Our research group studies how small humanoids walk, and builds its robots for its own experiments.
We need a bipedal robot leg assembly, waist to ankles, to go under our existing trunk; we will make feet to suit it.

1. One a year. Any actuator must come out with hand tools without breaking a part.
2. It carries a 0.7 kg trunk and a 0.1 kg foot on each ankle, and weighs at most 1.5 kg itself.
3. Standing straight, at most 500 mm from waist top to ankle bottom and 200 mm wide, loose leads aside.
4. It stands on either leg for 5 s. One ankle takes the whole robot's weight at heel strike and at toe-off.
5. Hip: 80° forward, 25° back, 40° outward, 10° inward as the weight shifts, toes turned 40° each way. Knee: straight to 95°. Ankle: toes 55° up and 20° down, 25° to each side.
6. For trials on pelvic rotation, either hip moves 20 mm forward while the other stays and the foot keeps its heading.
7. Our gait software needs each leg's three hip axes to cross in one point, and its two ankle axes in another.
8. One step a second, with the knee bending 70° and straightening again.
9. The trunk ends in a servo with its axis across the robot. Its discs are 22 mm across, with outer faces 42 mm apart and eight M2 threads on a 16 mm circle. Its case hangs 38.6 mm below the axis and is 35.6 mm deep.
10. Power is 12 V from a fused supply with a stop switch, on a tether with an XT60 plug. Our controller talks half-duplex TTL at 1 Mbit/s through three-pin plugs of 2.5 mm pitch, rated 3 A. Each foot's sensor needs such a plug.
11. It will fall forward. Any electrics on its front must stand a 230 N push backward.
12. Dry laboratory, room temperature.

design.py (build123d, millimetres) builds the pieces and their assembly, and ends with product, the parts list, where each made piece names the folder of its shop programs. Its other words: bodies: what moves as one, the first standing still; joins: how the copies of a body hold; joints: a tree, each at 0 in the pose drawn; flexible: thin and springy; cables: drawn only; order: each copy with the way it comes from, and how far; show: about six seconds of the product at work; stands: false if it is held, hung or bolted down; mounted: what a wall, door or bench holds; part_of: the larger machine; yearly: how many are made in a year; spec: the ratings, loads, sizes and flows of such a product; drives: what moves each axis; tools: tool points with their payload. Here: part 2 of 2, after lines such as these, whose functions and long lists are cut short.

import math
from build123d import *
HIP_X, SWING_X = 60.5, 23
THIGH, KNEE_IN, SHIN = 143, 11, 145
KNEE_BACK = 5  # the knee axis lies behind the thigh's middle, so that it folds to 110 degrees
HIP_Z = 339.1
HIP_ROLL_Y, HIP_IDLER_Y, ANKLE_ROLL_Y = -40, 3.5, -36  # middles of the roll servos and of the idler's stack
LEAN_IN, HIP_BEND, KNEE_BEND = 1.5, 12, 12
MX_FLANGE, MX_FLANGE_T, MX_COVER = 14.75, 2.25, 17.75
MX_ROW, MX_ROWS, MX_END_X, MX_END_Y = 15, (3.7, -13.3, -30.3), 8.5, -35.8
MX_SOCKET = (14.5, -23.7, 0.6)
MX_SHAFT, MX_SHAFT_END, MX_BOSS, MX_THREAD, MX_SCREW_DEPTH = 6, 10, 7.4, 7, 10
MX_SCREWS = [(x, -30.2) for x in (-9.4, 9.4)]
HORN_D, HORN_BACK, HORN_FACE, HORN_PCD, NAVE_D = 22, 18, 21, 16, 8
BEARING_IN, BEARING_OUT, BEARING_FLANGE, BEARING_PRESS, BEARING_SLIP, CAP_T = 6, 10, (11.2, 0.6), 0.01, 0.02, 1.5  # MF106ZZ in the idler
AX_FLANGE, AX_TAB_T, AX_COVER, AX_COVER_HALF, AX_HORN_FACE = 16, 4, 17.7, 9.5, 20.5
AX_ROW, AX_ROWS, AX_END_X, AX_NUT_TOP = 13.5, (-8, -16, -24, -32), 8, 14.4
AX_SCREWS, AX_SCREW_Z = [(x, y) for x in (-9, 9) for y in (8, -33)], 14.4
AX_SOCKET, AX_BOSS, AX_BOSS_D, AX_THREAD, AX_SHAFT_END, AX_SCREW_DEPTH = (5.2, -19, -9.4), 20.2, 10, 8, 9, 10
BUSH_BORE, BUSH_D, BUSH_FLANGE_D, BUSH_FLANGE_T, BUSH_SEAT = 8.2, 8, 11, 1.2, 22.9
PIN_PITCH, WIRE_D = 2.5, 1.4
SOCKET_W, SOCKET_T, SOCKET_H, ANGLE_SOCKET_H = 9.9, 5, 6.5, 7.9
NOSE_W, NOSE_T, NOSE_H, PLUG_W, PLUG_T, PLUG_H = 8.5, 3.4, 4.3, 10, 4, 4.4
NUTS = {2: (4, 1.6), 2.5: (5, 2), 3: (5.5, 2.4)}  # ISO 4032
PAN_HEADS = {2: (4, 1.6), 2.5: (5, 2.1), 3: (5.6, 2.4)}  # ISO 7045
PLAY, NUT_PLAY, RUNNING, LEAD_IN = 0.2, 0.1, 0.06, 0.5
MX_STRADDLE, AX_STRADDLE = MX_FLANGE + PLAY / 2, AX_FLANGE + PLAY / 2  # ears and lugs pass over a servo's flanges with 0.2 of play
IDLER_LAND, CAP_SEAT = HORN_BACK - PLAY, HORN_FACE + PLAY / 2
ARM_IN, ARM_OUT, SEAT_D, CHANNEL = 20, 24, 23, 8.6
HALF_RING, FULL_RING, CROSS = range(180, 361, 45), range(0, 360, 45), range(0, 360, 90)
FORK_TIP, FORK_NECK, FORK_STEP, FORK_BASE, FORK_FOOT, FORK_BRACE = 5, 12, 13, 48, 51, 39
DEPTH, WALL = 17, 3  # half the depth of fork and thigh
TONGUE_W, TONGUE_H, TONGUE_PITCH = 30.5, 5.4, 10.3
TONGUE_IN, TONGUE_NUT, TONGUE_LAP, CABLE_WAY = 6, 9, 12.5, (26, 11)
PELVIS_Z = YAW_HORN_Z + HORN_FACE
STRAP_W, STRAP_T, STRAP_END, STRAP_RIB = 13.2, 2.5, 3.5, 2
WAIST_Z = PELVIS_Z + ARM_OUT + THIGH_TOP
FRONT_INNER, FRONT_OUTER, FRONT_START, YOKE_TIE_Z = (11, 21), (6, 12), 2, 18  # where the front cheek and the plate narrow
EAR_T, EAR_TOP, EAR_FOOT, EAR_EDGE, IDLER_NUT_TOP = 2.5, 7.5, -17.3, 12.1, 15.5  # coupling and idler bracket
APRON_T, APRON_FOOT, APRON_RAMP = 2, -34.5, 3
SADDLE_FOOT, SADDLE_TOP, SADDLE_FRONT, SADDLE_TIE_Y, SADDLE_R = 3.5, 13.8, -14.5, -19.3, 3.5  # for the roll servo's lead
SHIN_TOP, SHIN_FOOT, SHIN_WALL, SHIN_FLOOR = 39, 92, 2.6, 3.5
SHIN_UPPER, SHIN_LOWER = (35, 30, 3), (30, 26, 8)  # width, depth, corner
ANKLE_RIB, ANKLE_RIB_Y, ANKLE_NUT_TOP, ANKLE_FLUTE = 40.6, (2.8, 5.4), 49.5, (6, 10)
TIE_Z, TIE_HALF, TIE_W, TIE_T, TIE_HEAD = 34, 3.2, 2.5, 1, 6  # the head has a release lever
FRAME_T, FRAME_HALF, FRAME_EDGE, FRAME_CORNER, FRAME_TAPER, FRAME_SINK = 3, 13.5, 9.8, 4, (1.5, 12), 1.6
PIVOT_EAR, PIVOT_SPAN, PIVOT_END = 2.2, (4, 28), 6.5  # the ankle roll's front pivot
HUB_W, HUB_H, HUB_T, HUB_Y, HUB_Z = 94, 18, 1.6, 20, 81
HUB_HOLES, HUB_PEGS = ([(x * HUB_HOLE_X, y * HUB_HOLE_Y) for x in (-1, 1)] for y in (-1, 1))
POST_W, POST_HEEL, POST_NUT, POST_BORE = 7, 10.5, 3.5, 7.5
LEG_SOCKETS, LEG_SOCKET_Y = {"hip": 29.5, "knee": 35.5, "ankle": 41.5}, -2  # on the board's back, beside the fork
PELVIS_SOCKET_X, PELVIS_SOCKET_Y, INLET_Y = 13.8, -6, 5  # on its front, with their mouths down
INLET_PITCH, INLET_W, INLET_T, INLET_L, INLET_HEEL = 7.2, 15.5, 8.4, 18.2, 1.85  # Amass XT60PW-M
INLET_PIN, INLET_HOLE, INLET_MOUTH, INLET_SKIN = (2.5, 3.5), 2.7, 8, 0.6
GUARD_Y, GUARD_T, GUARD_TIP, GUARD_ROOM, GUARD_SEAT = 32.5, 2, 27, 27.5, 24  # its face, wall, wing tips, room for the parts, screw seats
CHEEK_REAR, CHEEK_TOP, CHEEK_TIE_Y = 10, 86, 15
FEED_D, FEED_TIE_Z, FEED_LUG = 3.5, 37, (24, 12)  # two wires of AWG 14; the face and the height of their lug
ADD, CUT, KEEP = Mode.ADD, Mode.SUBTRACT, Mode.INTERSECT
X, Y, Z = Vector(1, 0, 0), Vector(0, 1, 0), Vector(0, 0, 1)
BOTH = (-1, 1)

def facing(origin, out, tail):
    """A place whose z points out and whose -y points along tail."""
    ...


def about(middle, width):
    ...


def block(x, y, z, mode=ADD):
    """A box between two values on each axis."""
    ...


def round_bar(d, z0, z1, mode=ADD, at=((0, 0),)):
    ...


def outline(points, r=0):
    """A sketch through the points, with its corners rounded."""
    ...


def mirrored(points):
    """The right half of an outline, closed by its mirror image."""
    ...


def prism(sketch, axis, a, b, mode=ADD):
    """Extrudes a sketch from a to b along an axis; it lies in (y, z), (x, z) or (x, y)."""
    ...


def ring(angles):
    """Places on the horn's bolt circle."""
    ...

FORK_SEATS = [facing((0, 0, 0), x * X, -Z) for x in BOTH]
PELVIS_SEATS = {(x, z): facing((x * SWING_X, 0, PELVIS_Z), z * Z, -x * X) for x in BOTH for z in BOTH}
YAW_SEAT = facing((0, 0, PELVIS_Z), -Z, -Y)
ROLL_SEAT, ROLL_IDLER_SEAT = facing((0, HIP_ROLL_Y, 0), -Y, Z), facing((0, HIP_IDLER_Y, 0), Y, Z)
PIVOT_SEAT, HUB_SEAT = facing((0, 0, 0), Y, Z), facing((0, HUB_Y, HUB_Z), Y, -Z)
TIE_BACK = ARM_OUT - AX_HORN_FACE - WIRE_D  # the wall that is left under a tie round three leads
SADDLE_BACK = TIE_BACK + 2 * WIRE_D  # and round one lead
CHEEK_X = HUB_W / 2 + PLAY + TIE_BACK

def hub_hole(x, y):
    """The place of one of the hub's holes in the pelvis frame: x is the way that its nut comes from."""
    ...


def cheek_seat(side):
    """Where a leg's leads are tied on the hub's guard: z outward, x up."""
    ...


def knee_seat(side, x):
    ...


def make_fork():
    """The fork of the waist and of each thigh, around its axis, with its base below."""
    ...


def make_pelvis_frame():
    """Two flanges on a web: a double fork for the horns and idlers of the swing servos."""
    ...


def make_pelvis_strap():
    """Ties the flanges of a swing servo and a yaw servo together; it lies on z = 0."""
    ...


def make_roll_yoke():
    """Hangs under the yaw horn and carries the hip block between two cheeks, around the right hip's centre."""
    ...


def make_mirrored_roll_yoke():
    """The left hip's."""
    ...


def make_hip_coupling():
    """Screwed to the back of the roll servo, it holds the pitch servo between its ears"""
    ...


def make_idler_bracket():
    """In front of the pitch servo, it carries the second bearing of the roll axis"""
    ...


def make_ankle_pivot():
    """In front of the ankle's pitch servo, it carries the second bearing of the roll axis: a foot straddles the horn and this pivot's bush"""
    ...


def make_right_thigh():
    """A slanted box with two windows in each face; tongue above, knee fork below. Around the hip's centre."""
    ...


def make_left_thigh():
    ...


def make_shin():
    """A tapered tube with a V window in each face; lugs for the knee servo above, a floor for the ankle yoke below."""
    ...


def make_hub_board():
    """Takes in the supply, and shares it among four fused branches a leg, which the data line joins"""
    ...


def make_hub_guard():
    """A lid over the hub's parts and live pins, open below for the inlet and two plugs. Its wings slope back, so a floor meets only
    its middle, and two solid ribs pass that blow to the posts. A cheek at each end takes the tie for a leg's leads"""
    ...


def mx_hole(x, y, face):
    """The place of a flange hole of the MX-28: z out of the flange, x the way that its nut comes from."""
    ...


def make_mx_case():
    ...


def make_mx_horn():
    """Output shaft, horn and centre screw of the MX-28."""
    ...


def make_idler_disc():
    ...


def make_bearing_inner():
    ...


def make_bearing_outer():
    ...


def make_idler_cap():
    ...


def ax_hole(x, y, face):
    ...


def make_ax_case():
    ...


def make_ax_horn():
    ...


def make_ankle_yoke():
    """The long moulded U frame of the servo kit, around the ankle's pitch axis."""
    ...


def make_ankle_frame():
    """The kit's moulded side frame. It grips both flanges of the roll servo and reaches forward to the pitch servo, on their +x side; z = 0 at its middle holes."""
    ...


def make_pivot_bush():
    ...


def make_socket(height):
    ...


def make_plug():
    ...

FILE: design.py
def make_power_inlet():
    """The male half of an XT60 connector, lying on z = 0 with its mouth toward -y; two cut corners key it"""
    pins, corner = [(x * INLET_PITCH / 2, 0) for x in BOTH], INLET_W / 4
    plan = [(INLET_W / 2, INLET_HEEL - INLET_L), (INLET_W / 2, INLET_HEEL - corner), (INLET_W / 2 - corner, INLET_HEEL)]
    mouth = facing((0, INLET_HEEL - INLET_L, INLET_T / 2), -Y, -Z)
    with BuildSketch() as hollow:
        Rectangle(INLET_W - 2 * INLET_SKIN, INLET_T - 2 * INLET_SKIN)
        chamfer(hollow.vertices().group_by(Axis.X)[0], INLET_T / 4)
    with BuildPart() as inlet:
        prism(outline(mirrored(plan)), "z", 0, INLET_T)
        extrude(mouth * hollow.sketch, amount=-INLET_MOUTH, mode=CUT)
        with Locations(mouth):
            round_bar(3.5, -INLET_MOUTH, -1, at=pins)
        round_bar(INLET_PIN[0], -INLET_PIN[1], 0, at=pins)
    return inlet.part


def make_cable_tie(wide, high):
    """Closed round its leads and the bar that they lie on, which begins at z = 0; wide and high are its inside."""
    with BuildPart() as tie:
        prism(outline(mirrored([(wide / 2 + TIE_T, -TIE_T), (wide / 2 + TIE_T, high + TIE_T)]), 0.8), "y", -TIE_W / 2, TIE_W / 2)
        block(about(0, wide), (-TIE_W, TIE_W), (0, high), CUT)
        block((wide / 2 + TIE_T - PLAY, wide / 2 + TIE_T + TIE_HEAD), (-TIE_W, TIE_W), (high - 2 * WIRE_D + PLAY, high + 2 * TIE_T))
    return tie.part


def make_screw(d, length):
    across, high = PAN_HEADS[d]
    with BuildPart() as screw:
        round_bar(across, 0, high)
        chamfer(screw.edges().sort_by(Axis.Z)[-1], high / 2)
        round_bar(d, -length, 0)
        for turn in (0, 90):
            with Locations(Location((0, 0, high), (0, 0, turn))):
                Box(0.55 * across, 0.12 * across, high, mode=CUT)
    return screw.part


def make_nut(d):
    flats, thick = NUTS[d]
    with BuildPart() as nut:
        with BuildSketch():
            RegularPolygon(flats / 2, 6, major_radius=False)
            Circle(d / 2, mode=CUT)
        extrude(amount=thick)
    return nut.part


# ================================================================ putting it together

HIPS = Pos(0, 0, HIP_Z)
SIDES = {-1: "left", 1: "right"}
places, joins, joints, drives, plugs, wiring, ties = {}, [], [], [], {}, [], []
bodies = {"pelvis": []}


def way(place, direction):
    """A direction of that place, in the product's frame."""
    return (place * Pos(direction)).position - place.position


def numbers(vector):
    return [round(v, 5) for v in vector]


def fit(piece, place, body):
    """Places one more copy of a piece on a body, and gives its name."""
    places.setdefault(piece, []).append(place)
    name = f"{piece}-{len(places[piece])}"
    bodies.setdefault(body, []).append(name)
    return name


def put(names, place, direction=Z, travel=12):
    return {"put": names, "from": numbers(way(place, direction)), "travel": travel}


def group(name, steps, place, direction, travel):
    """Built aside, then brought in as one."""
    return [{"group": name, "steps": steps}, put(["@" + name], place, direction, travel)]


def screws(d, length, place, spots, z, body):
    """Screws whose heads bear at z of that place. Each gets a drop of plastic-safe threadlocker, which is not listed as a join"""
    return put([fit(f"Screw M{d}x{length}", place * Pos(x, y, z), body) for x, y in spots], place, Z, length + 1)


def horn_screws(seat, body, angles=HALF_RING):
    return screws(2, 6, seat, ring(angles), ARM_OUT, body)


def seen_from(case, face):
    """The same servo, with z out of its horn's side (1) or its back (-1)."""
    return case if face > 0 else case * Rot(0, 180, 0)


def connector(place, body, key, on, plugged=True, kind="Bus socket"):
    """A socket on a servo or on the hub, and the lead's plug in it, if it has one."""
    socket = fit(kind, place, body)
    # A servo's sockets come fitted, on its own board inside the case, and a plug holds by its friction lock and is pulled by hand
    joins.append([socket, on, "solder"])
    if not plugged:
        return socket, None
    plug = fit("Bus plug", place, body)
    plugs[key] = (body, place)
    joins.append([plug, socket, "press"])
    return socket, plug


def idler(seat, fixed, turning, angle):
    """Disc, bearing and cap, opposite a horn; the disc stands turned by angle. The bearing is first pressed into the disc, by its flange."""
    inner, outer = fit("Bearing inner ring", seat, fixed), fit("Bearing outer ring", seat, turning)
    disc, cap = fit("Idler disc", seat * Rot(0, 0, angle), turning), fit("Idler cap", seat, fixed)
    joins.append([outer, disc, "press"])
    return [*group(f"{disc} with its bearing", [put([disc], seat), put([inner, outer], seat, -Z)], seat, Z, 12),
            put([cap], seat), screws(3, 10, seat, [(0, 0)], CAP_SEAT + CAP_T, fixed)]


def cable_tie(place, back, on, body, kind="Cable tie"):
    """A tie round the leads that lie at that place, and round the bar under them, which is back thick."""
    tie = fit(kind, place * Pos(0, 0, -back), body)
    joins.append([tie, on, "tie"])
    return {"put": [tie], "in_place": "tied"}


def pivot_bush(seat, body):
    return [put([fit("Pivot bush", seat, body)], seat), screws(3, 10, seat, [(0, 0)], BUSH_SEAT, body)]


def axis(name, on, moves, place, direction, span, by, servo, **more):
    joints.append({"name": name, "type": "hinge", "on": on, "moves": moves, "at": numbers(place.position), "axis": numbers(way(place, direction)), "range": span, **more})
    drives.append({"joint": name, "by": by, **servo, "brake": False})


# Stall torque and free speed at 12 V; a third of stall is taken as the lasting torque (Robotis advises a fifth for the smoothest motion).
# Three poses ask more than that, though well under stall, and are for seconds only: standing on one leg (hip roll 1.5 N m with the
# upper body, 1.1 without), a squat past 90 degrees (knees), and a leg held straight out (hip pitch 0.95 N m). It rests on both legs.
MX_DRIVE, AX_DRIVE = {"rated": 0.83, "peak": 2.5, "speed": 330}, {"rated": 0.5, "peak": 1.5, "speed": 354}


def mx_servo(name, place, fixed, turning, holes, angle=0, with_idler=False, covered=(), later=()):
    """An MX-28 made ready: its horn at angle, a plug on each side that gets covered, and a nut behind each of the holes (x, y, face).
    The plugs on the sides named later wait for the wiring."""
    unit = [fit("MX-28 case", place, fixed), fit("MX-28 horn", place * Rot(0, 0, angle), turning)]
    steps = [put(unit, place), screws(2, 8, seen_from(place, -1), MX_SCREWS, MX_FLANGE, fixed)]
    sx, sy, sz = MX_SOCKET
    for x in BOTH:
        mouth = place * facing((x * sx, sy, sz), Z, -x * X)
        socket, plug = connector(mouth, fixed, (name, x), unit[0], x in (*covered, *later))
        steps.append(put([socket], mouth, Y))
        if plug:
            (steps if x in covered else wiring).append({"put": [plug], "path": [numbers(way(mouth, Z) * (NOSE_H + PLAY)), numbers(way(mouth, Y) * PLUG_W)]})
    for x, y, face in holes:
        hole = place * mx_hole(x, y, face)
        steps.append(put([fit("Nut M2.5", hole * Pos(0, 0, MX_FLANGE - MX_FLANGE_T - NUTS[2.5][1]), fixed)], hole, X, 8))
    return unit, steps + (idler(seen_from(place, -1), fixed, turning, -angle) if with_idler else [])


def flange_screws(place, holes, grip, body, length=8):
    """M2.5 screws through a bracket into an MX-28's flange nuts, one step for each face."""
    return [screws(2.5, length, seen_from(place, face), spots, MX_FLANGE + grip, body)
            for face in BOTH if (spots := [(x * face, y) for x, y, f in holes if f == face])]


def ax_servo(name, place, fixed, turning, columns):
    """An AX-12+ made ready: both plugs, and nuts in the first and third tab of each column."""
    unit = [fit("AX-12 case", place, fixed), fit("AX-12 horn", place, turning)]
    case_screws = [fit("Screw M2x8", place * Pos(x, y, AX_SCREW_Z), fixed) for x, y in AX_SCREWS]
    steps = [put([unit[0]], place), put(case_screws, place), put([unit[1]], place), screws(3, 8, place, [(0, 0)], HORN_BACK, turning)]
    sx, sy, sz = AX_SOCKET
    for x in BOTH:
        mouth = place * facing((x * sx, sy, sz), -Z, -Y)
        steps += [put([copy], mouth, Z, 15) for copy in connector(mouth, fixed, (name, x), unit[0])]
    for x in columns:
        holes = [place * ax_hole(x * AX_ROW, y, face) for y in AX_ROWS[0:3:2] for face in BOTH]
        steps.append(put([fit("Nut M2", hole * Pos(0, 0, AX_NUT_TOP - NUTS[2][1]), fixed) for hole in holes], place, x * X, 8))
    return unit, steps


def fork_steps(place, body):
    """A fork on the tongue below it: nuts into both bars, the fork down and forward until the laps close, and two screws from each side."""
    middle = -FORK_FOOT - TONGUE_H / 2
    lower, upper = ([fit("Nut M2", place * facing((x * TONGUE_PITCH, y * (TONGUE_NUT - NUTS[2][1]), middle), y * Y, X), body) for x in BOTH] for y in BOTH)
    fork = fit("Fork", place, body)
    return [put(lower, place, Z, 8), {"group": f"{fork} with its nuts", "steps": [put([fork], place), put(upper, place, -Z, 8)]},
            {"put": [f"@{fork} with its nuts"], "path": [numbers(way(place, -Y)), numbers(way(place, 12 * Z))]},
            *[screws(2, 10, place * facing((0, 0, middle), y * Y, -Z), [(x * TONGUE_PITCH, 0) for x in BOTH], DEPTH, body) for y in BOTH]]


def leg_frames(side):
    """The places of the hip, the hip block, the thigh, the shin and the ankle block."""
    hip = HIPS * Pos(side * HIP_X, 0, 0)
    hip_block = hip * Rot(0, side * LEAN_IN, 0)
    thigh = hip_block * Rot(HIP_BEND, 0, 0)
    shin = thigh * Pos(-side * KNEE_IN, -KNEE_BACK, -THIGH) * Rot(-KNEE_BEND, 0, 0)
    return hip, hip_block, thigh, shin, shin * Pos(0, 0, -SHIN)


def pelvis_half(side):
    """Swing and yaw servo, strapped together, between the flanges of the pelvis frame."""
    s = SIDES[side]
    half, yoke = f"{s} pelvis half", f"{s} roll yoke"
    swing, yaw = (HIPS * facing((side * x, 0, PELVIS_Z), out, -Y) for x, out in ((SWING_X, Z), (HIP_X, -Z)))
    holes = [(side * MX_ROW, y, face) for y in MX_ROWS[::2] for face in BOTH]
    swing_unit, steps = mx_servo(f"{s} swing", swing, half, "pelvis", holes, with_idler=True, covered=BOTH)
    yaw_unit, yaw_steps = mx_servo(f"{s} yaw", yaw, half, yoke, holes, covered=[side], later=[1] if side < 0 else [])
    straps = [HIPS * facing((side * (SWING_X + HIP_X) / 2, MX_ROWS[1], PELVIS_Z + z * MX_FLANGE), z * Z, -Y) for z in BOTH]
    steps += [put([fit("Pelvis strap", strap, half)], strap) for strap in straps] + flange_screws(swing, holes, STRAP_T, half)
    steps += group(f"{s} yaw servo", yaw_steps, HIPS, side * X, 20) + flange_screws(yaw, holes, STRAP_T, half)
    axis(f"{s} pelvis swing", "pelvis", half, HIPS * Pos(side * SWING_X, 0, PELVIS_Z), side * Z, [-5, 45], swing_unit, MX_DRIVE)
    # The yaw axis has only the servo's own output bearing, as on other bipeds of this size. One-leg stance tilts it with 1.5 N m,
    # more than Robotis rates it for, so this servo is the first to develop play, and four screws in the straps free it
    axis(f"{s} hip yaw", half, yoke, HIPS * Pos(side * HIP_X, 0, PELVIS_Z), -side * Z, [-45, 45], yaw_unit, MX_DRIVE)
    return group(half, steps, HIPS, side * X, 40) + [horn_screws(HIPS * PELVIS_SEATS[side, z], "pelvis") for z in BOTH]


def hip_block_steps(side):
    """Roll servo, coupling, pitch servo and idler bracket."""
    s, (_, frame, _, _, _) = SIDES[side], leg_frames(side)
    yoke, body, thigh = f"{s} roll yoke", f"{s} hip block", f"{s} thigh"
    roll, pitch = frame * facing((0, HIP_ROLL_Y, 0), -Y, -Z), frame * facing((0, 0, 0), -side * X, -Z)
    feet = [(x * MX_ROW, MX_ROWS[2], -1) for x in BOTH]
    rear, front = ([(x * MX_ROW, y, face) for y in MX_ROWS[:2] for face in BOTH] for x in (side, -side))
    roll_unit, steps = mx_servo(f"{s} roll", roll, body, yoke, feet, side * LEAN_IN, covered=[-side])
    pitch_unit, pitch_steps = mx_servo(f"{s} pitch", pitch, body, thigh, rear + front, -side * HIP_BEND, with_idler=True, covered=[side], later=[-side])
    coupling = fit("Hip coupling", frame, body)
    steps += [put([coupling], frame, Y), *flange_screws(roll, feet, MX_COVER + APRON_T - MX_FLANGE, body, 10),
              screws(3, 8, seen_from(roll, -1), [(0, 0)], MX_COVER + WALL, body)]
    steps += group(f"{s} pitch servo", pitch_steps, frame, Y, 20) + flange_screws(pitch, rear, EAR_T + PLAY / 2, body)
    # The lead between the two is drawn snug over the roll servo and tied; what is left over lies behind the pitch servo
    steps.append(cable_tie(frame * facing((0, SADDLE_TIE_Y, SADDLE_TOP), Z, -side * Y), SADDLE_BACK, coupling, body))
    seat = frame * ROLL_IDLER_SEAT
    bracket = [put([fit("Idler bracket", frame, body)], frame), put([fit("Nut M3", seat * Pos(0, 0, IDLER_NUT_TOP - NUTS[3][1]), body)], seat, -Z)]
    steps += group(f"{s} idler bracket", bracket + idler(seat, body, yoke, -side * LEAN_IN), frame, Y, 20) + flange_screws(pitch, front, EAR_T + PLAY / 2, body)
    # A leg rolls fully inward only as the other rolls outward, as when the weight shifts; alone, the ankles meet after 7 degrees.
    # The raised thigh's fork meets the yoke before the outward roll's end, so the controller holds that roll to 40 degrees with the thigh
    # 40 forward, 37 at 60 and 29 at 90, and to 43 with it 30 back. The 15 degrees inward hold at every pitch
    axis(f"{s} hip roll", yoke, body, frame, -side * Y, [LEAN_IN - 15, LEAN_IN + 45], roll_unit, MX_DRIVE, after={f"{SIDES[-side]} hip roll": 15})
    axis(f"{s} hip pitch", body, thigh, frame, X, [-30 - HIP_BEND, 90 - HIP_BEND], pitch_unit, MX_DRIVE)
    return steps


def thigh_steps(side):
    s, (_, _, frame, _, _) = SIDES[side], leg_frames(side)
    body = f"{s} thigh"
    steps = [put([fit(f"{s.title()} thigh", frame, body)], frame), *fork_steps(frame, body)]
    return group(body, steps, frame, -Z, 60) + [horn_screws(frame * seat, body) for seat in FORK_SEATS]


def shin_steps(side):
    """Ankle yoke, shin and knee servo."""
    s, (_, _, thigh, frame, ankle) = SIDES[side], leg_frames(side)
    body, knee = f"{s} shin", frame * facing((0, 0, 0), -side * X, -Z)
    lugs = [(x * MX_END_X, MX_END_Y, face) for x in BOTH for face in BOTH]
    unit, knee_steps = mx_servo(f"{s} knee", knee, body, f"{s} thigh", lugs, -side * KNEE_BEND, with_idler=True, later=[side])
    yoke = fit("Ankle yoke", ankle, body)
    ties.append(cable_tie(ankle * facing((-side * ARM_OUT, 0, TIE_Z), -side * X, -Z), ARM_OUT - AX_HORN_FACE, yoke, body))
    steps = [put([yoke], ankle), put([fit("Nut M2", ankle * Pos(x, y, ANKLE_NUT_TOP - NUTS[2][1]), body) for x, y in ring(CROSS)], ankle, -Z),
             put([fit("Shin", frame, body)], frame), screws(2, 10, frame, ring(CROSS), SHIN_FLOOR - SHIN_FOOT, body)]
    steps += group(f"{s} knee servo", knee_steps, frame, Z, 20) + flange_screws(knee, lugs, SHIN_UPPER[0] / 2 - MX_FLANGE, body)
    axis(f"{s} knee", f"{s} thigh", body, frame, -X, [-KNEE_BEND, 110 - KNEE_BEND], unit, MX_DRIVE)
    return group(body, steps, thigh, -Z, 30) + [horn_screws(thigh * knee_seat(side, x), f"{s} thigh") for x in BOTH]


def ankle_steps(side):
    """Two AX-12+ between side frames, hung in the ankle yoke by a horn and a bush; the roll axis has its second bush in front."""
    s, frame = SIDES[side], leg_frames(side)[-1]
    shin, body, horn = f"{s} shin", f"{s} ankle block", f"{s} foot horn"
    roll, pitch = frame * facing((0, ANKLE_ROLL_Y, 0), -Y, Z), frame * facing((0, 0, 0), -side * X, Z)
    roll_unit, steps = ax_servo(f"{s} ankle roll", roll, body, horn, BOTH)
    pitch_unit, pitch_steps = ax_servo(f"{s} ankle pitch", pitch, body, shin, BOTH)
    rows, seat_z = AX_ROWS[0:3:2], AX_FLANGE + FRAME_T - FRAME_SINK
    for turn in (0, 180):
        place = frame * Pos(0, 0, -AX_ROWS[1]) * Rot(0, turn, 0)
        steps.append(put([fit("Ankle frame", place, body)], place, X))
    steps += [screws(2, 6, seen_from(roll, face), [(x * AX_ROW, y) for x in BOTH for y in rows], seat_z, body) for face in BOTH]
    steps += group(f"{s} ankle pitch servo", pitch_steps, frame, Y, 20)
    steps += [screws(2, 6, seen_from(pitch, face), [(-side * face * AX_ROW, y) for y in rows], seat_z, body) for face in BOTH]
    seat = frame * PIVOT_SEAT
    pivot = [put([fit("Ankle pivot", frame, body)], frame), put([fit("Nut M3", seat * Pos(0, 0, IDLER_NUT_TOP - NUTS[3][1]), body)], seat, -Z), *pivot_bush(seat, body)]
    steps += group(f"{s} ankle pivot", pivot, frame, Y, 20)
    steps += [screws(2, 6, seen_from(pitch, face), [(side * face * AX_ROW, y) for y in rows], AX_STRADDLE + PIVOT_EAR, body) for face in BOTH]
    # The roll servo meets the yoke at 24 degrees toes down, so the ankle's 90 degrees lie mostly toes up
    axis(f"{s} ankle pitch", shin, body, frame, X, [-24, 66], pitch_unit, AX_DRIVE)
    axis(f"{s} ankle roll", body, horn, roll * Pos(0, 0, AX_HORN_FACE), -side * Z, [-30, 30], roll_unit, AX_DRIVE)
    return group(body, steps, frame, -Z, 55) + [horn_screws(pitch, shin, CROSS), *pivot_bush(seen_from(pitch, -1), body)]


def leg(side):
    s, hip = SIDES[side], leg_frames(side)[0]
    yoke = f"{s} roll yoke"
    copy = fit("Roll yoke" if side > 0 else "Mirrored roll yoke", hip, yoke)
    ties.append(cable_tie(hip * facing((0, HIP_IDLER_Y + ARM_OUT, YOKE_TIE_Z), Y, -side * Z), TIE_BACK, copy, yoke))
    steps = [put([copy], hip, -Z), horn_screws(hip * YAW_SEAT, yoke, FULL_RING)]
    steps += group(f"{s} leg", hip_block_steps(side) + thigh_steps(side) + shin_steps(side) + ankle_steps(side), hip, -Z, 30)
    return steps + [horn_screws(hip * seat, yoke) for seat in (ROLL_SEAT, ROLL_IDLER_SEAT)]


def hub():
    """The board on the pegs of the pelvis frame's posts, the guard over it, and two screws through both."""
    place = HIPS * HUB_SEAT
    board, guard = fit("Hub board", place, "pelvis"), fit("Hub guard", HIPS, "pelvis")
    behind = [connector(place * facing((-side * x, LEG_SOCKET_Y, -SOCKET_H), -Z, -X), "pelvis", ("hub", side, key), board)
              for side in BOTH for key, x in LEG_SOCKETS.items()]
    below = [connector(place * facing((-side * PELVIS_SOCKET_X, PELVIS_SOCKET_Y, HUB_T + SOCKET_T / 2), -Y, -Z), "pelvis", ("hub", side, "pelvis"), board,
                       kind="Angle socket") for side in BOTH]
    inlet = fit("Power inlet", place * Pos(0, INLET_Y, HUB_T), "pelvis")
    joins.append([inlet, board, "solder"])
    wiring.extend([put([plug for _, plug in behind], place, -Z), put([plug for _, plug in below], place, -Y)])
    ties.extend(cable_tie(HIPS * cheek_seat(side), TIE_BACK, guard, "pelvis") for side in BOTH)
    ties.append(cable_tie(HIPS * facing((0, FEED_LUG[0], FEED_TIE_Z), Y, -Z), FEED_D, "Pelvis frame-1", "pelvis", "Tether tie"))
    holes = [HIPS * hub_hole(x, y) for x, y in HUB_HOLES]
    soldered = [put([board], place), put([inlet, *[socket for socket, _ in below]], place), put([socket for socket, _ in behind], place, -Z)]
    return [*[put([fit("Nut M2", hole * Pos(0, 0, -POST_NUT - NUTS[2][1]), "pelvis")], hole, X, 8) for hole in holes],
            *group("hub", soldered, place, Z, 20), put([guard], place, Z, 25), screws(2, 10, place, HUB_HOLES, GUARD_SEAT - HUB_Y, "pelvis")]


order = [put([fit("Pelvis frame", HIPS, "pelvis")], HIPS), *pelvis_half(-1), *pelvis_half(1), *fork_steps(HIPS * Pos(0, 0, WAIST_Z), "pelvis"), *hub(),
         *leg(-1), *leg(1), *wiring, *ties]


# ================================================================ leads

def plug_end(key, sign):
    """Where a lead's wires leave (1) or enter (-1) a plug: body, point, heading, and the step from wire to wire."""
    body, place = plugs[key]
    return body, (place * Pos(0, 0, PLUG_H)).position, way(place, sign * Z), way(place, PIN_PITCH * X)


def flipped(v, side):
    return Vector(side * v[0], v[1], v[2])


def vias(body, place, side, *rows, layer=0):
    """Points on a lead's way (point, heading, step from wire to wire), given for the right leg.
    Where leads run together, a row ends with the step from one to the next."""
    return [(body, (place * Pos(flipped(at, side) + flipped(apart[0] if apart else (0, 0, 0), side) * layer)).position,
             way(place, flipped(heading, side).normalized()), way(place, flipped(step, side))) for at, heading, step, *apart in rows]


def lead(start, middle, end):
    """Three black wires: ground, 12 V and data."""
    stations = [plug_end(start, 1), *middle, plug_end(end, -1)]
    for k in range(1, len(stations)):
        if stations[k][3].dot(stations[k - 1][3]) < 0:
            stations[k] = (*stations[k][:3], -stations[k][3])
    return [{"d": WIRE_D, "finish": "black plastic", "through": [[body, numbers(at + step * k), numbers(heading)] for body, at, heading, step in stations]}
            for k in (-1, 0, 1)]


def free_plug(key, body, frame, side, at, heading):
    """A plug that hangs on its lead, whose wires leave it along heading."""
    place = frame * facing(flipped(at, side), flipped(heading, side).normalized(), -Y)
    plugs[key] = (body, place)
    order.append(put([fit("Bus plug", place, body)], place, -Z))
    return key


DOWN, UP, AHEAD, BACK, OUT, IN = (0, 0, -1), (0, 0, 1), (0, 1, 0), (0, -1, 0), (1, 0, 0), (-1, 0, 0)
WIDE_X, WIDE_Y, WIDE_Z = (1.6, 0, 0), (0, 1.6, 0), (0, 0, 1.6)
FLAT_X, FLAT_Y, FLAT_Z = (PIN_PITCH, 0, 0), (0, PIN_PITCH, 0), (0, 0, PIN_PITCH)
TIGHT_X, TIGHT_Z, STACKED = (1.45, 0, 0), (0, 0, 1.45), (0, WIRE_D, 0)
THIGH_WAY = {-1: [((0, 1, -51), (0.5, -0.3, -1), WIDE_X, (0, 2, 0)), ((13.5, -9.5, -72), DOWN, (1.5, 0, 0), (0, 2, 0)), ((-4, 8.5, -94), (-1, 0, -1), (1.2, 0, -1.2), (0, 2.5, 0))],
             1: [((2, 0, -51), (0, -0.15, -1), (2.4, 0, 0), (0, 2, 0)), ((1.5, -11, -72), DOWN, FLAT_X, (0, 3, 0)), ((0.5, 8, -89), (-0.15, 0, -1), (2, 0, 0), (0, 3.3, 0)),
                 ((-8, -8, -105), (-0.9, 0, -1), (1.3, 0, -1), (0, 4, 0))]}
SADDLE_WAY = [((0, SADDLE_TIE_Y - 6, SADDLE_TOP + WIRE_D / 2), AHEAD, TIGHT_X), ((0, SADDLE_FRONT - SADDLE_R, SADDLE_TOP + WIRE_D / 2), AHEAD, TIGHT_X),
              ((0, SADDLE_FRONT + WIRE_D / 2, SADDLE_TOP - SADDLE_R), DOWN, TIGHT_X), ((1.5, SADDLE_FRONT + WIRE_D / 2, 4), (0.5, 0, -1), (1.35, 0, 0.65))]
OVER_THE_HIP = [((-19.3, -49.8, MX_SOCKET[1]), (-1, 0, 0.2), (0, 0, 2.2)), ((-24.2, -45.5, -20.2), (-0.2, 1.2, 0.9), (0, -1.1, 1.5)), ((-19.5, -41, -11), (0.8, 0.1, 0.8), WIDE_Y),
                ((-14.2, -41, 0), UP, WIDE_Y), ((-14.2, -41, 8.5), UP, WIDE_Y), ((-9, -39, 14), (1, 0.45, 0), (-0.7, 1.45, 0)), *SADDLE_WAY,
                ((6, -14.8, -6), DOWN, (1.2, 1.1, 0)), ((-2.5, -15, -13.6), (-1, 0, -0.15), (0.2, 1.6, -1.7)), ((-9.3, -14.5, -19.4), DOWN, (0, 1.5, -2.4))]
FOOT_WAY = {-1: [((18.3, 8.8, -3), (0, 0.3, -1), WIDE_Y), ((26, 10, -11), (1, 0, -0.25), (0, 1.3, 1)), ((44, 10, -16.5), (1, 0, -0.6), (0.9, 0, 1.4)),
                 ((55, 10, -27.5), (0.6, 0, -1), (1.6, 0, 0.9))],
            1: [((18.3, 8.9, -3), (0, 0.25, -1), (0, 1.45, 0.4)), ((24, 11.5, -9.5), (1, 0.1, -0.3), (0.3, 1.2, 1)), ((39, 12, -12.5), (1, -0.1, -0.4), (1, 0, 2)),
                ((54, 10, -16), (1, 0, 0.05), (0, 0, 2.2))]}
FOOT_PLUG = {-1: ((61, 10, -47), (-0.2, 0, 1)), 1: ((72, 10, -6), (-1, 0, -0.7))}

def leg_leads(side):
    s, (hip, hip_block, thigh, shin, ankle) = SIDES[side], leg_frames(side)
    half, yoke, block_body, ankle_body = f"{s} pelvis half", f"{s} roll yoke", f"{s} hip block", f"{s} ankle block"
    socket_y, slot_x, socket_z = MX_SOCKET[1], (SWING_X + HIP_X) / 2, HUB_Z + LEG_SOCKET_Y

    def to_hip(branch, layer):
        """From the hub's back to the tie on its guard, in a bow that swing and yaw take up to the tie on the roll yoke, and over the end of the roll axis"""
        tied, turn_y = CHEEK_X + WIRE_D / 2 + (2 - layer) * WIRE_D, HUB_Y - SOCKET_H - PLUG_H
        turn = (tied - LEG_SOCKETS[branch]) / 2
        return (vias("pelvis", HIPS, side, ((tied - turn, turn_y - turn, socket_z), OUT, (0, 0, 1.9)), ((tied, turn_y, socket_z), AHEAD, TIGHT_Z),
                     ((tied, CHEEK_TIE_Y + TIE_W, socket_z), AHEAD, TIGHT_Z), ((tied + 1, GUARD_TIP, socket_z), (0.25, 1, 0), TIGHT_Z))
                + vias(half, HIPS, side, ((74, 34, 75), (1, 0, -0.5), (0.7, 0, 1.4), (0, 1.7, 0)), ((84, 33, 54), (-0.3, 0, -1), (1.5, 0, -0.5), (0, 1.7, 0)), layer=layer)
                + vias(yoke, hip, side, ((3, 31, 32), (-0.5, -0.3, -1), (1.4, 0, -0.7), (0, 1.7, 0)),
                       ((0, HIP_IDLER_Y + ARM_OUT + WIRE_D / 2, YOKE_TIE_Z), DOWN, TIGHT_X, STACKED), ((0, 34.2, 3), DOWN, TIGHT_X, (0, 1.5, 0)), layer=layer)
                + vias(block_body, hip_block, side, ((0, 32.8, -9), (0, -0.5, -1), TIGHT_X, (0, 1.5, -0.8)), layer=layer))

    def through_thigh(layer):
        """Under the pitch servo and through the fork's base, with the slack for hip and knee lying in waves inside the thigh."""
        return (vias(block_body, hip_block, side, ((1.2, 24, -24), (-0.15, -0.6, -1), (1.55, 0, -0.3), (0, 1.8, -1.1)),
                     ((-7, 12, -35.5), (0, -0.8, -1), WIDE_X, (0, 1.5, -1.3)), layer=layer) + vias(f"{s} thigh", thigh, side, *THIGH_WAY[side], layer=layer))

    return [
        # Pelvis branch: a loop that hangs under the hub, which the swing takes up, then back along the web to the swing servo
        *lead(("hub", side, "pelvis"), vias("pelvis", HIPS, side, ((15, 30, 46), DOWN, WIDE_X), ((14, 24.5, 37), BACK, WIDE_X), ((12, 19, 44), (-0.4, -0.1, 1), (1.4, 0, 0.6)),
                                            ((5, 12, 54), (-0.3, -1, 0.3), (0.5, 0.3, 1.5)))
              + vias(half, HIPS, side, ((7, -2, 57), (0.1, -1, 0.2), (0.9, 0.3, 1.3)), ((8.2, socket_y + 4.7, 60.5), BACK, (1.45, PIN_PITCH, 0))), (f"{s} swing", -side)),
        # Swing to yaw servo: a stock lead of 100, folded between the two cases, which lets them be drawn apart with both plugs in
        *lead((f"{s} swing", side), vias(half, HIPS, side, ((37.8, socket_y + 4.7, 60.5), AHEAD, (-1.45, PIN_PITCH, 0)), ((slot_x, 12, 57.5), AHEAD, WIDE_X), ((slot_x, 18.5, PELVIS_Z), DOWN, WIDE_X),
                                         ((slot_x, 12, 44.5), BACK, WIDE_X), ((45.7, socket_y + 4.7, 41.5), BACK, (-1.45, PIN_PITCH, 0))), (f"{s} yaw", side)),
        # Hip branch: to the pitch servo's front plug
        *lead(("hub", side, "hip"), to_hip("hip", 0) + vias(block_body, hip_block, side, ((-7, 25, -19), (-0.7, -0.7, -0.8), (1.1, 0, -1.1)),
                                                            ((-9.9, 19.2, socket_y), BACK, (0, 0, -2.2))), (f"{s} pitch", -side)),
        # Roll to pitch servo: a stock lead of 140. It loops on the inner side, behind the fork's sweep, and rises between the roll servo's flanges.
        # From there it passes over that servo, through the tie on the saddle, and down between the pitch servo's flanges
        *lead((f"{s} roll", -side), vias(block_body, hip_block, side, *OVER_THE_HIP), (f"{s} pitch", side)),
        # Knee branch: out of the thigh by its notch, and down between the servo's flanges where the thigh's edge folds onto them
        *lead(("hub", side, "knee"), to_hip("knee", 1) + through_thigh(0) + vias(f"{s} thigh", thigh, side, ((-19.5, -5, -115), (-0.7, -0.7, -1), (1.5, 0, -1)))
              + vias(f"{s} shin", shin, side, ((-16, -19.2, 3), (0, -0.1, -1), (1.8, 0, 0)), ((-12, -19.3, -8), (0.45, 0.1, -1), (1.5, 0, 0.7)),
                     ((-9.5, -17, -20), (0.15, 0.6, -0.8), (0.8, 0, 1.9))), (f"{s} knee", side)),
        # Ankle branch: in front of the knee's lead, in a bow before the knee that its fold takes up, down the shin, through the tie, and up into the ankle block
        *lead(("hub", side, "ankle"), to_hip("ankle", 2) + through_thigh(1) + vias(f"{s} thigh", thigh, side, ((-21, 4, -118), (-0.4, 0.9, -1), (1.5, 0, -0.6)))
              + vias(f"{s} shin", shin, side, ((-13, 22, 15), (0.05, 1, -0.3), WIDE_X), ((-11, 40, -12), (0.05, 0, -1), WIDE_X), ((-9, 25, -39), (0.1, -0.7, -1), WIDE_X),
                     ((-5, 17, -62), (-0.05, -0.05, -1), WIDE_X), ((-18, 12.5, -83), (-0.6, -0.4, -1), (1.1, 1.1, -0.9)), ((-25.5, 3, -100), (-0.15, -0.35, -1), (0.3, 1.5, -0.4)),
                     ((-25.4, 0, TIE_Z - SHIN), DOWN, (0, 1.45, 0)), ((-31, 2, -141), (-0.05, -0.3, -1), (1.4, 1, -0.4)))
              + vias(ankle_body, ankle, side, ((-17, -14.4, -8.5), OUT, WIDE_Z), ((-5.2, -14.2, 2), UP, (-1.6, 0, 0.1)), ((-5.2, -14.4, 11.5), UP, FLAT_X)), (f"{s} ankle roll", side)),
        # Ankle roll to ankle pitch servo: over the outer side frame
        *lead((f"{s} ankle roll", -side), vias(ankle_body, ankle, side, ((5.2, -17.3, 24), UP, (2, 0, 0)), ((13, -18, 32.5), OUT, (0.1, 0, -1.5)),
                                               ((18.2, -13.3, 32.5), AHEAD, (0, 0, 1.5)), ((18.3, -5.2, 23.5), DOWN, (0, 2.2, 0.1))), (f"{s} ankle pitch", -side)),
        # Ankle pitch servo to the free plug for a foot
        *lead((f"{s} ankle pitch", side), vias(ankle_body, ankle, side, ((18.3, 5.2, 14.4), DOWN, FLAT_Y), *FOOT_WAY[side]),
              free_plug(f"{s} foot", ankle_body, ankle, side, *FOOT_PLUG[side])),
    ]


# One rail: 12 V from an outside supply, behind its stop switch and fuse, into the hub's 30 A inlet; 4.5 A in a walk, 20 A with every servo stalled.
# The supply's tether comes up between the legs, crosses no joint, and is held under the inlet by a releasable tie on the pelvis frame.
# The hub gives each leg four branches, so that no 3 A bus plug or its AWG 21 wires carries more than 3 A, even at stall:
#   pelvis: swing, then yaw (MX-28, 1.4 A each)      2.8 A; on the left, 0.2 A more for the controller on the free lead
#   hip:    pitch, then roll (MX-28)                 2.8 A
#   knee:   knee (MX-28)                             1.4 A
#   ankle:  roll, then pitch (AX-12+, 1.5 A each)    3.0 A; the free plug is for a foot's sensor of a few mA
# Each branch has a 4 A fuse, which stall current doesn't open and a short does. The hub joins all data lines, and the free lead brings the controller's.
# Each servo holds its own motor bridge and position sensor; there is no brake and no fan.
cables = [
    *lead(("left yaw", 1), vias("left pelvis half", HIPS, 1, ((-79.5, -23.7, 40.2), (-1, 0, -0.5), FLAT_Y), ((-98, -23.7, 36), (-1, 0, -0.1), (0.1, 0.8, -1.6)),
                                ((-127, -23.7, 31.5), (-1, 0, -0.25), (0.5, 0, -2)), ((-149, -23.7, 14), (-0.45, 0, -1), (1.5, 0, -0.7)),
                                ((-152, -23.7, -23), (0.25, 0, -1), (1.7, 0, 0.5))),
          free_plug("controller", "left pelvis half", HIPS, 1, (-141, -23.7, -48), (-0.4, 0, 1))),
    *leg_leads(-1),
    *leg_leads(1),
]


def copies(piece, shape):
    return [place * shape for place in places[piece]]


if __name__ == "__main__":
    assembly = Compound(children=[
        *copies("Pelvis frame", make_pelvis_frame()),  # Pelvis frame
        *copies("Pelvis strap", make_pelvis_strap()),  # Pelvis strap
        *copies("Fork", make_fork()),  # Fork
        *copies("Roll yoke", make_roll_yoke()),  # Roll yoke
        *copies("Mirrored roll yoke", make_mirrored_roll_yoke()),  # Mirrored roll yoke
        *copies("Hip coupling", make_hip_coupling()),  # Hip coupling
        *copies("Idler bracket", make_idler_bracket()),  # Idler bracket
        *copies("Left thigh", make_left_thigh()),  # Left thigh
        *copies("Right thigh", make_right_thigh()),  # Right thigh
        *copies("Shin", make_shin()),  # Shin
        *copies("Ankle yoke", make_ankle_yoke()),  # Ankle yoke
        *copies("Ankle frame", make_ankle_frame()),  # Ankle frame
        *copies("Ankle pivot", make_ankle_pivot()),  # Ankle pivot
        *copies("Hub board", make_hub_board()),  # Hub board
        *copies("Hub guard", make_hub_guard()),  # Hub guard
        *copies("MX-28 case", make_mx_case()),  # MX-28 case
        *copies("MX-28 horn", make_mx_horn()),  # MX-28 horn
        *copies("AX-12 case", make_ax_case()),  # AX-12 case
        *copies("AX-12 horn", make_ax_horn()),  # AX-12 horn
        *copies("Idler disc", make_idler_disc()),  # Idler disc
        *copies("Idler cap", make_idler_cap()),  # Idler cap
        *copies("Bearing inner ring", make_bearing_inner()),  # Bearing inner ring
        *copies("Bearing outer ring", make_bearing_outer()),  # Bearing outer ring
        *copies("Pivot bush", make_pivot_bush()),  # Pivot bush
        *copies("Bus socket", make_socket(SOCKET_H)),  # Bus socket
        *copies("Angle socket", make_socket(ANGLE_SOCKET_H)),  # Angle socket
        *copies("Bus plug", make_plug()),  # Bus plug
        *copies("Power inlet", make_power_inlet()),  # Power inlet
        *copies("Cable tie", make_cable_tie(2 * (TIE_HALF - TIE_T), TIE_BACK + 3 * WIRE_D)),  # Cable tie
        *copies("Tether tie", make_cable_tie(2 * FEED_D, 2 * FEED_D)),  # Tether tie
        *copies("Screw M2x6", make_screw(2, 6)),  # Screw M2x6
        *copies("Screw M2x8", make_screw(2, 8)),  # Screw M2x8
        *copies("Screw M2x10", make_screw(2, 10)),  # Screw M2x10
        *copies("Screw M2.5x8", make_screw(2.5, 8)),  # Screw M2.5x8
        *copies("Screw M2.5x10", make_screw(2.5, 10)),  # Screw M2.5x10
        *copies("Screw M3x8", make_screw(3, 8)),  # Screw M3x8
        *copies("Screw M3x10", make_screw(3, 10)),  # Screw M3x10
        *copies("Nut M2", make_nut(2)),  # Nut M2
        *copies("Nut M2.5", make_nut(2.5)),  # Nut M2.5
        *copies("Nut M3", make_nut(3)),  # Nut M3
    ])


def printed(folder, finish):
    return {"folder": folder, "material": "resin", "finish": finish}


def tapped(d, spots, z0, z1):
    return [{"male": False, "d": d, "pitch": {2: 0.4, 3: 0.5}[d], "from": numbers((x, y, z0)), "to": numbers((x, y, z1))} for x, y in spots]


def stance(seconds, **legs):
    names = ("pelvis swing", "hip yaw", "hip roll", "hip pitch", "knee", "ankle pitch", "ankle roll")
    return {"move": {f"{s} {name}": angle for s, angles in legs.items() for name, angle in zip(names, angles)}, "seconds": seconds}


CLOUDY, GREY, BLACK, WHITE = "#d9d0cc translucent plastic", "#c3c9cd plastic", "#26262a plastic", "#f3efe4 plastic"
MX_NAME, AX_NAME = "Dynamixel MX-28T bus servo 12 V 1.4 A, 193:1, 2.5 N m", "Dynamixel AX-12+ bus servo 12 V 1.5 A, 254:1, 1.5 N m"
BEARING_NAME = "flanged ball bearing MF106ZZ 6 x 10 x 3"
STAND, CARRY, LIFT = (0, 0, 0, 0, 0, 0, 0), (0, 0, 0, -4, 4, 6, 0), (8, 8, 6, 42, 72, 28, 6)
REACH, PUSH, SIDE_STEP = (16, 16, 2, 20, 6, 4, 0), (-4, -4, 0, -22, 10, 26, 4), (4, 30, 28, 12, 24, 12, 26)

product = {
    "name": "Bipedal robot leg assembly",
    "yearly": 1,
    "pieces": {
        "Pelvis frame": printed("pelvis_frame", CLOUDY),
        "Pelvis strap": printed("pelvis_strap", CLOUDY),
        "Fork": printed("fork", CLOUDY),
        "Roll yoke": printed("roll_yoke", CLOUDY),
        "Mirrored roll yoke": printed("mirrored_roll_yoke", CLOUDY),
        "Hip coupling": printed("hip_coupling", BLACK),
        "Idler bracket": printed("idler_bracket", CLOUDY),
        "Left thigh": printed("left_thigh", CLOUDY),
        "Right thigh": printed("right_thigh", CLOUDY),
        "Shin": printed("shin", CLOUDY),
        "Ankle pivot": printed("ankle_pivot", CLOUDY),
        "Hub guard": printed("hub_guard", CLOUDY),
        "Hub board": {"folder": "hub_board", "material": "FR4", "finish": WHITE},
        # The threads in the servos' plastic backs and in the AX-12's horn are metal nuts and inserts
        "MX-28 case": {"bought": MX_NAME, "finish": BLACK, "material": "PA6-GF30", "grams": 66,
                       "threads": tapped(3, [(0, 0)], -HORN_BACK, MX_THREAD - HORN_BACK) + tapped(2, MX_SCREWS, -MX_FLANGE, MX_SCREW_DEPTH - MX_FLANGE)},
        "MX-28 horn": {"bought": MX_NAME, "finish": "aluminium", "material": "aluminium 6061-T6", "grams": 5.4, "threads": tapped(2, ring(FULL_RING), HORN_FACE, HORN_BACK)},
        "AX-12 case": {"bought": AX_NAME, "finish": BLACK, "material": "PA6-GF30", "grams": 50,
                       "threads": tapped(3, [(0, 0)], -AX_BOSS, AX_THREAD - AX_BOSS) + tapped(2, AX_SCREWS, AX_SCREW_Z, AX_SCREW_Z - AX_SCREW_DEPTH)},
        "AX-12 horn": {"bought": AX_NAME, "finish": BLACK, "material": "PA6-GF30", "grams": 2,
                       "threads": tapped(2, ring(CROSS), AX_HORN_FACE, HORN_BACK) + tapped(3, [(0, 0)], HORN_BACK, AX_SHAFT_END)},
        "Idler disc": {"bought": "Robotis HN07-I101 idler disc", "finish": "aluminium", "material": "aluminium 6061-T6", "grams": 2.2, "threads": tapped(2, ring(FULL_RING), HORN_FACE, HORN_BACK)},
        "Idler cap": {"bought": "Robotis HN07-I101 idler cap", "finish": "aluminium", "material": "aluminium 6061-T6", "grams": 0.3},
        "Bearing inner ring": {"bought": BEARING_NAME, "finish": "steel", "material": "bearing steel 100Cr6", "grams": 0.3},
        "Bearing outer ring": {"bought": BEARING_NAME, "finish": "steel", "material": "bearing steel 100Cr6", "grams": 0.4},
        "Ankle yoke": {"bought": "Robotis Bioloid FP04-F4 long hinge frame, moulded", "finish": GREY, "material": "PC", "grams": 20},
        "Ankle frame": {"bought": "Robotis Bioloid FP04-F7 side frame, moulded", "finish": GREY, "material": "PC", "grams": 5},
        "Pivot bush": {"bought": "Robotis BPF-WA/BU pivot bush", "finish": WHITE, "material": "acetal (POM)", "grams": 0.3},
        "Bus socket": {"bought": "Molex 22-03-5035 socket, 3 pins at 2.5, 3 A", "finish": WHITE, "material": "PA6", "grams": 0.3},
        "Angle socket": {"bought": "Molex 22-05-7035 right-angle socket, 3 pins at 2.5, 3 A", "finish": WHITE, "material": "PA6", "grams": 0.3},
        "Bus plug": {"bought": "Molex 50-37-5033 plug, 3 pins at 2.5, 3 A", "finish": WHITE, "material": "PA6", "grams": 0.4},
        "Power inlet": {"bought": "Amass XT60PW-M right-angle power connector, 2 pins, 30 A", "finish": BLACK, "material": "PA6", "grams": 3.3},
        "Cable tie": {"bought": "releasable cable tie 2.5 x 100, nylon, 80 N", "finish": BLACK, "material": "PA6", "grams": 0.2, "flexible": True},
        "Tether tie": {"bought": "releasable cable tie 2.5 x 100, nylon, 80 N", "finish": BLACK, "material": "PA6", "grams": 0.2, "flexible": True},
        **{name: {"bought": "ISO7045 " + name.split()[1]} for name in places if name.startswith("Screw")},
        **{name: {"bought": "ISO4032 " + name.split()[1]} for name in places if name.startswith("Nut")},
    },
    "bodies": bodies,
    "joins": joins,
    "joints": joints,
    "drives": drives,
    # The waist carries the upper body, and each ankle's horn a foot
    "tools": [{"on": "Fork-1", "at": [0, 0, HIP_Z + WAIST_Z], "payload_kg": 0.7},
              *[{"on": drive["by"][1], "at": joint["at"], "payload_kg": 0.1} for drive, joint in zip(drives, joints) if "ankle roll" in joint["name"]]],
    # Without feet it can only hang; in the finished robot the legs carry the waist fork, and a servo of the trunk sits in it
    "stands": False,
    "mounted": ["Fork-1"],
    "part_of": "humanoid robot",
    "cables": cables,
    "order": order,
    "show": [stance(0.7, left=LIFT, right=CARRY), stance(0.6, left=REACH, right=PUSH), stance(0.7, left=CARRY, right=LIFT), stance(0.6, left=PUSH, right=REACH),
             stance(0.7, left=LIFT, right=CARRY), stance(0.8, left=SIDE_STEP, right=STAND), stance(0.6, left=STAND, right=LIFT),
             stance(0.8, left=STAND, right=SIDE_STEP), stance(0.7, left=STAND, right=STAND)],
    # The whole robot, 2.3 kg, on one leg: on the ankle's horn as the heel strikes, on its front pivot as the toes push off, and about the standing hip.
    # With the sole flat, horn and pivot share the weight, and neither the horn nor the ankle's pitch servo takes a moment
    "spec": {"grams": 1340, "volts": 12, "loads": [{"on": "AX-12 horn-1", "newtons": 23, "way": [0, 0, 1]}, {"on": "Ankle pivot-2", "newtons": 23, "way": [0, 0, 1]},
                                                   {"joint": "left hip roll", "newton_metres": 1.5},
                                                   # Ten times that weight on the hub's guard, as the fallen robot rocks over its hips
                                                   {"on": "Hub guard-1", "newtons": 230, "way": [0, -1, 0], "at": [0, GUARD_Y, HIP_Z + HUB_Z]}]},
}
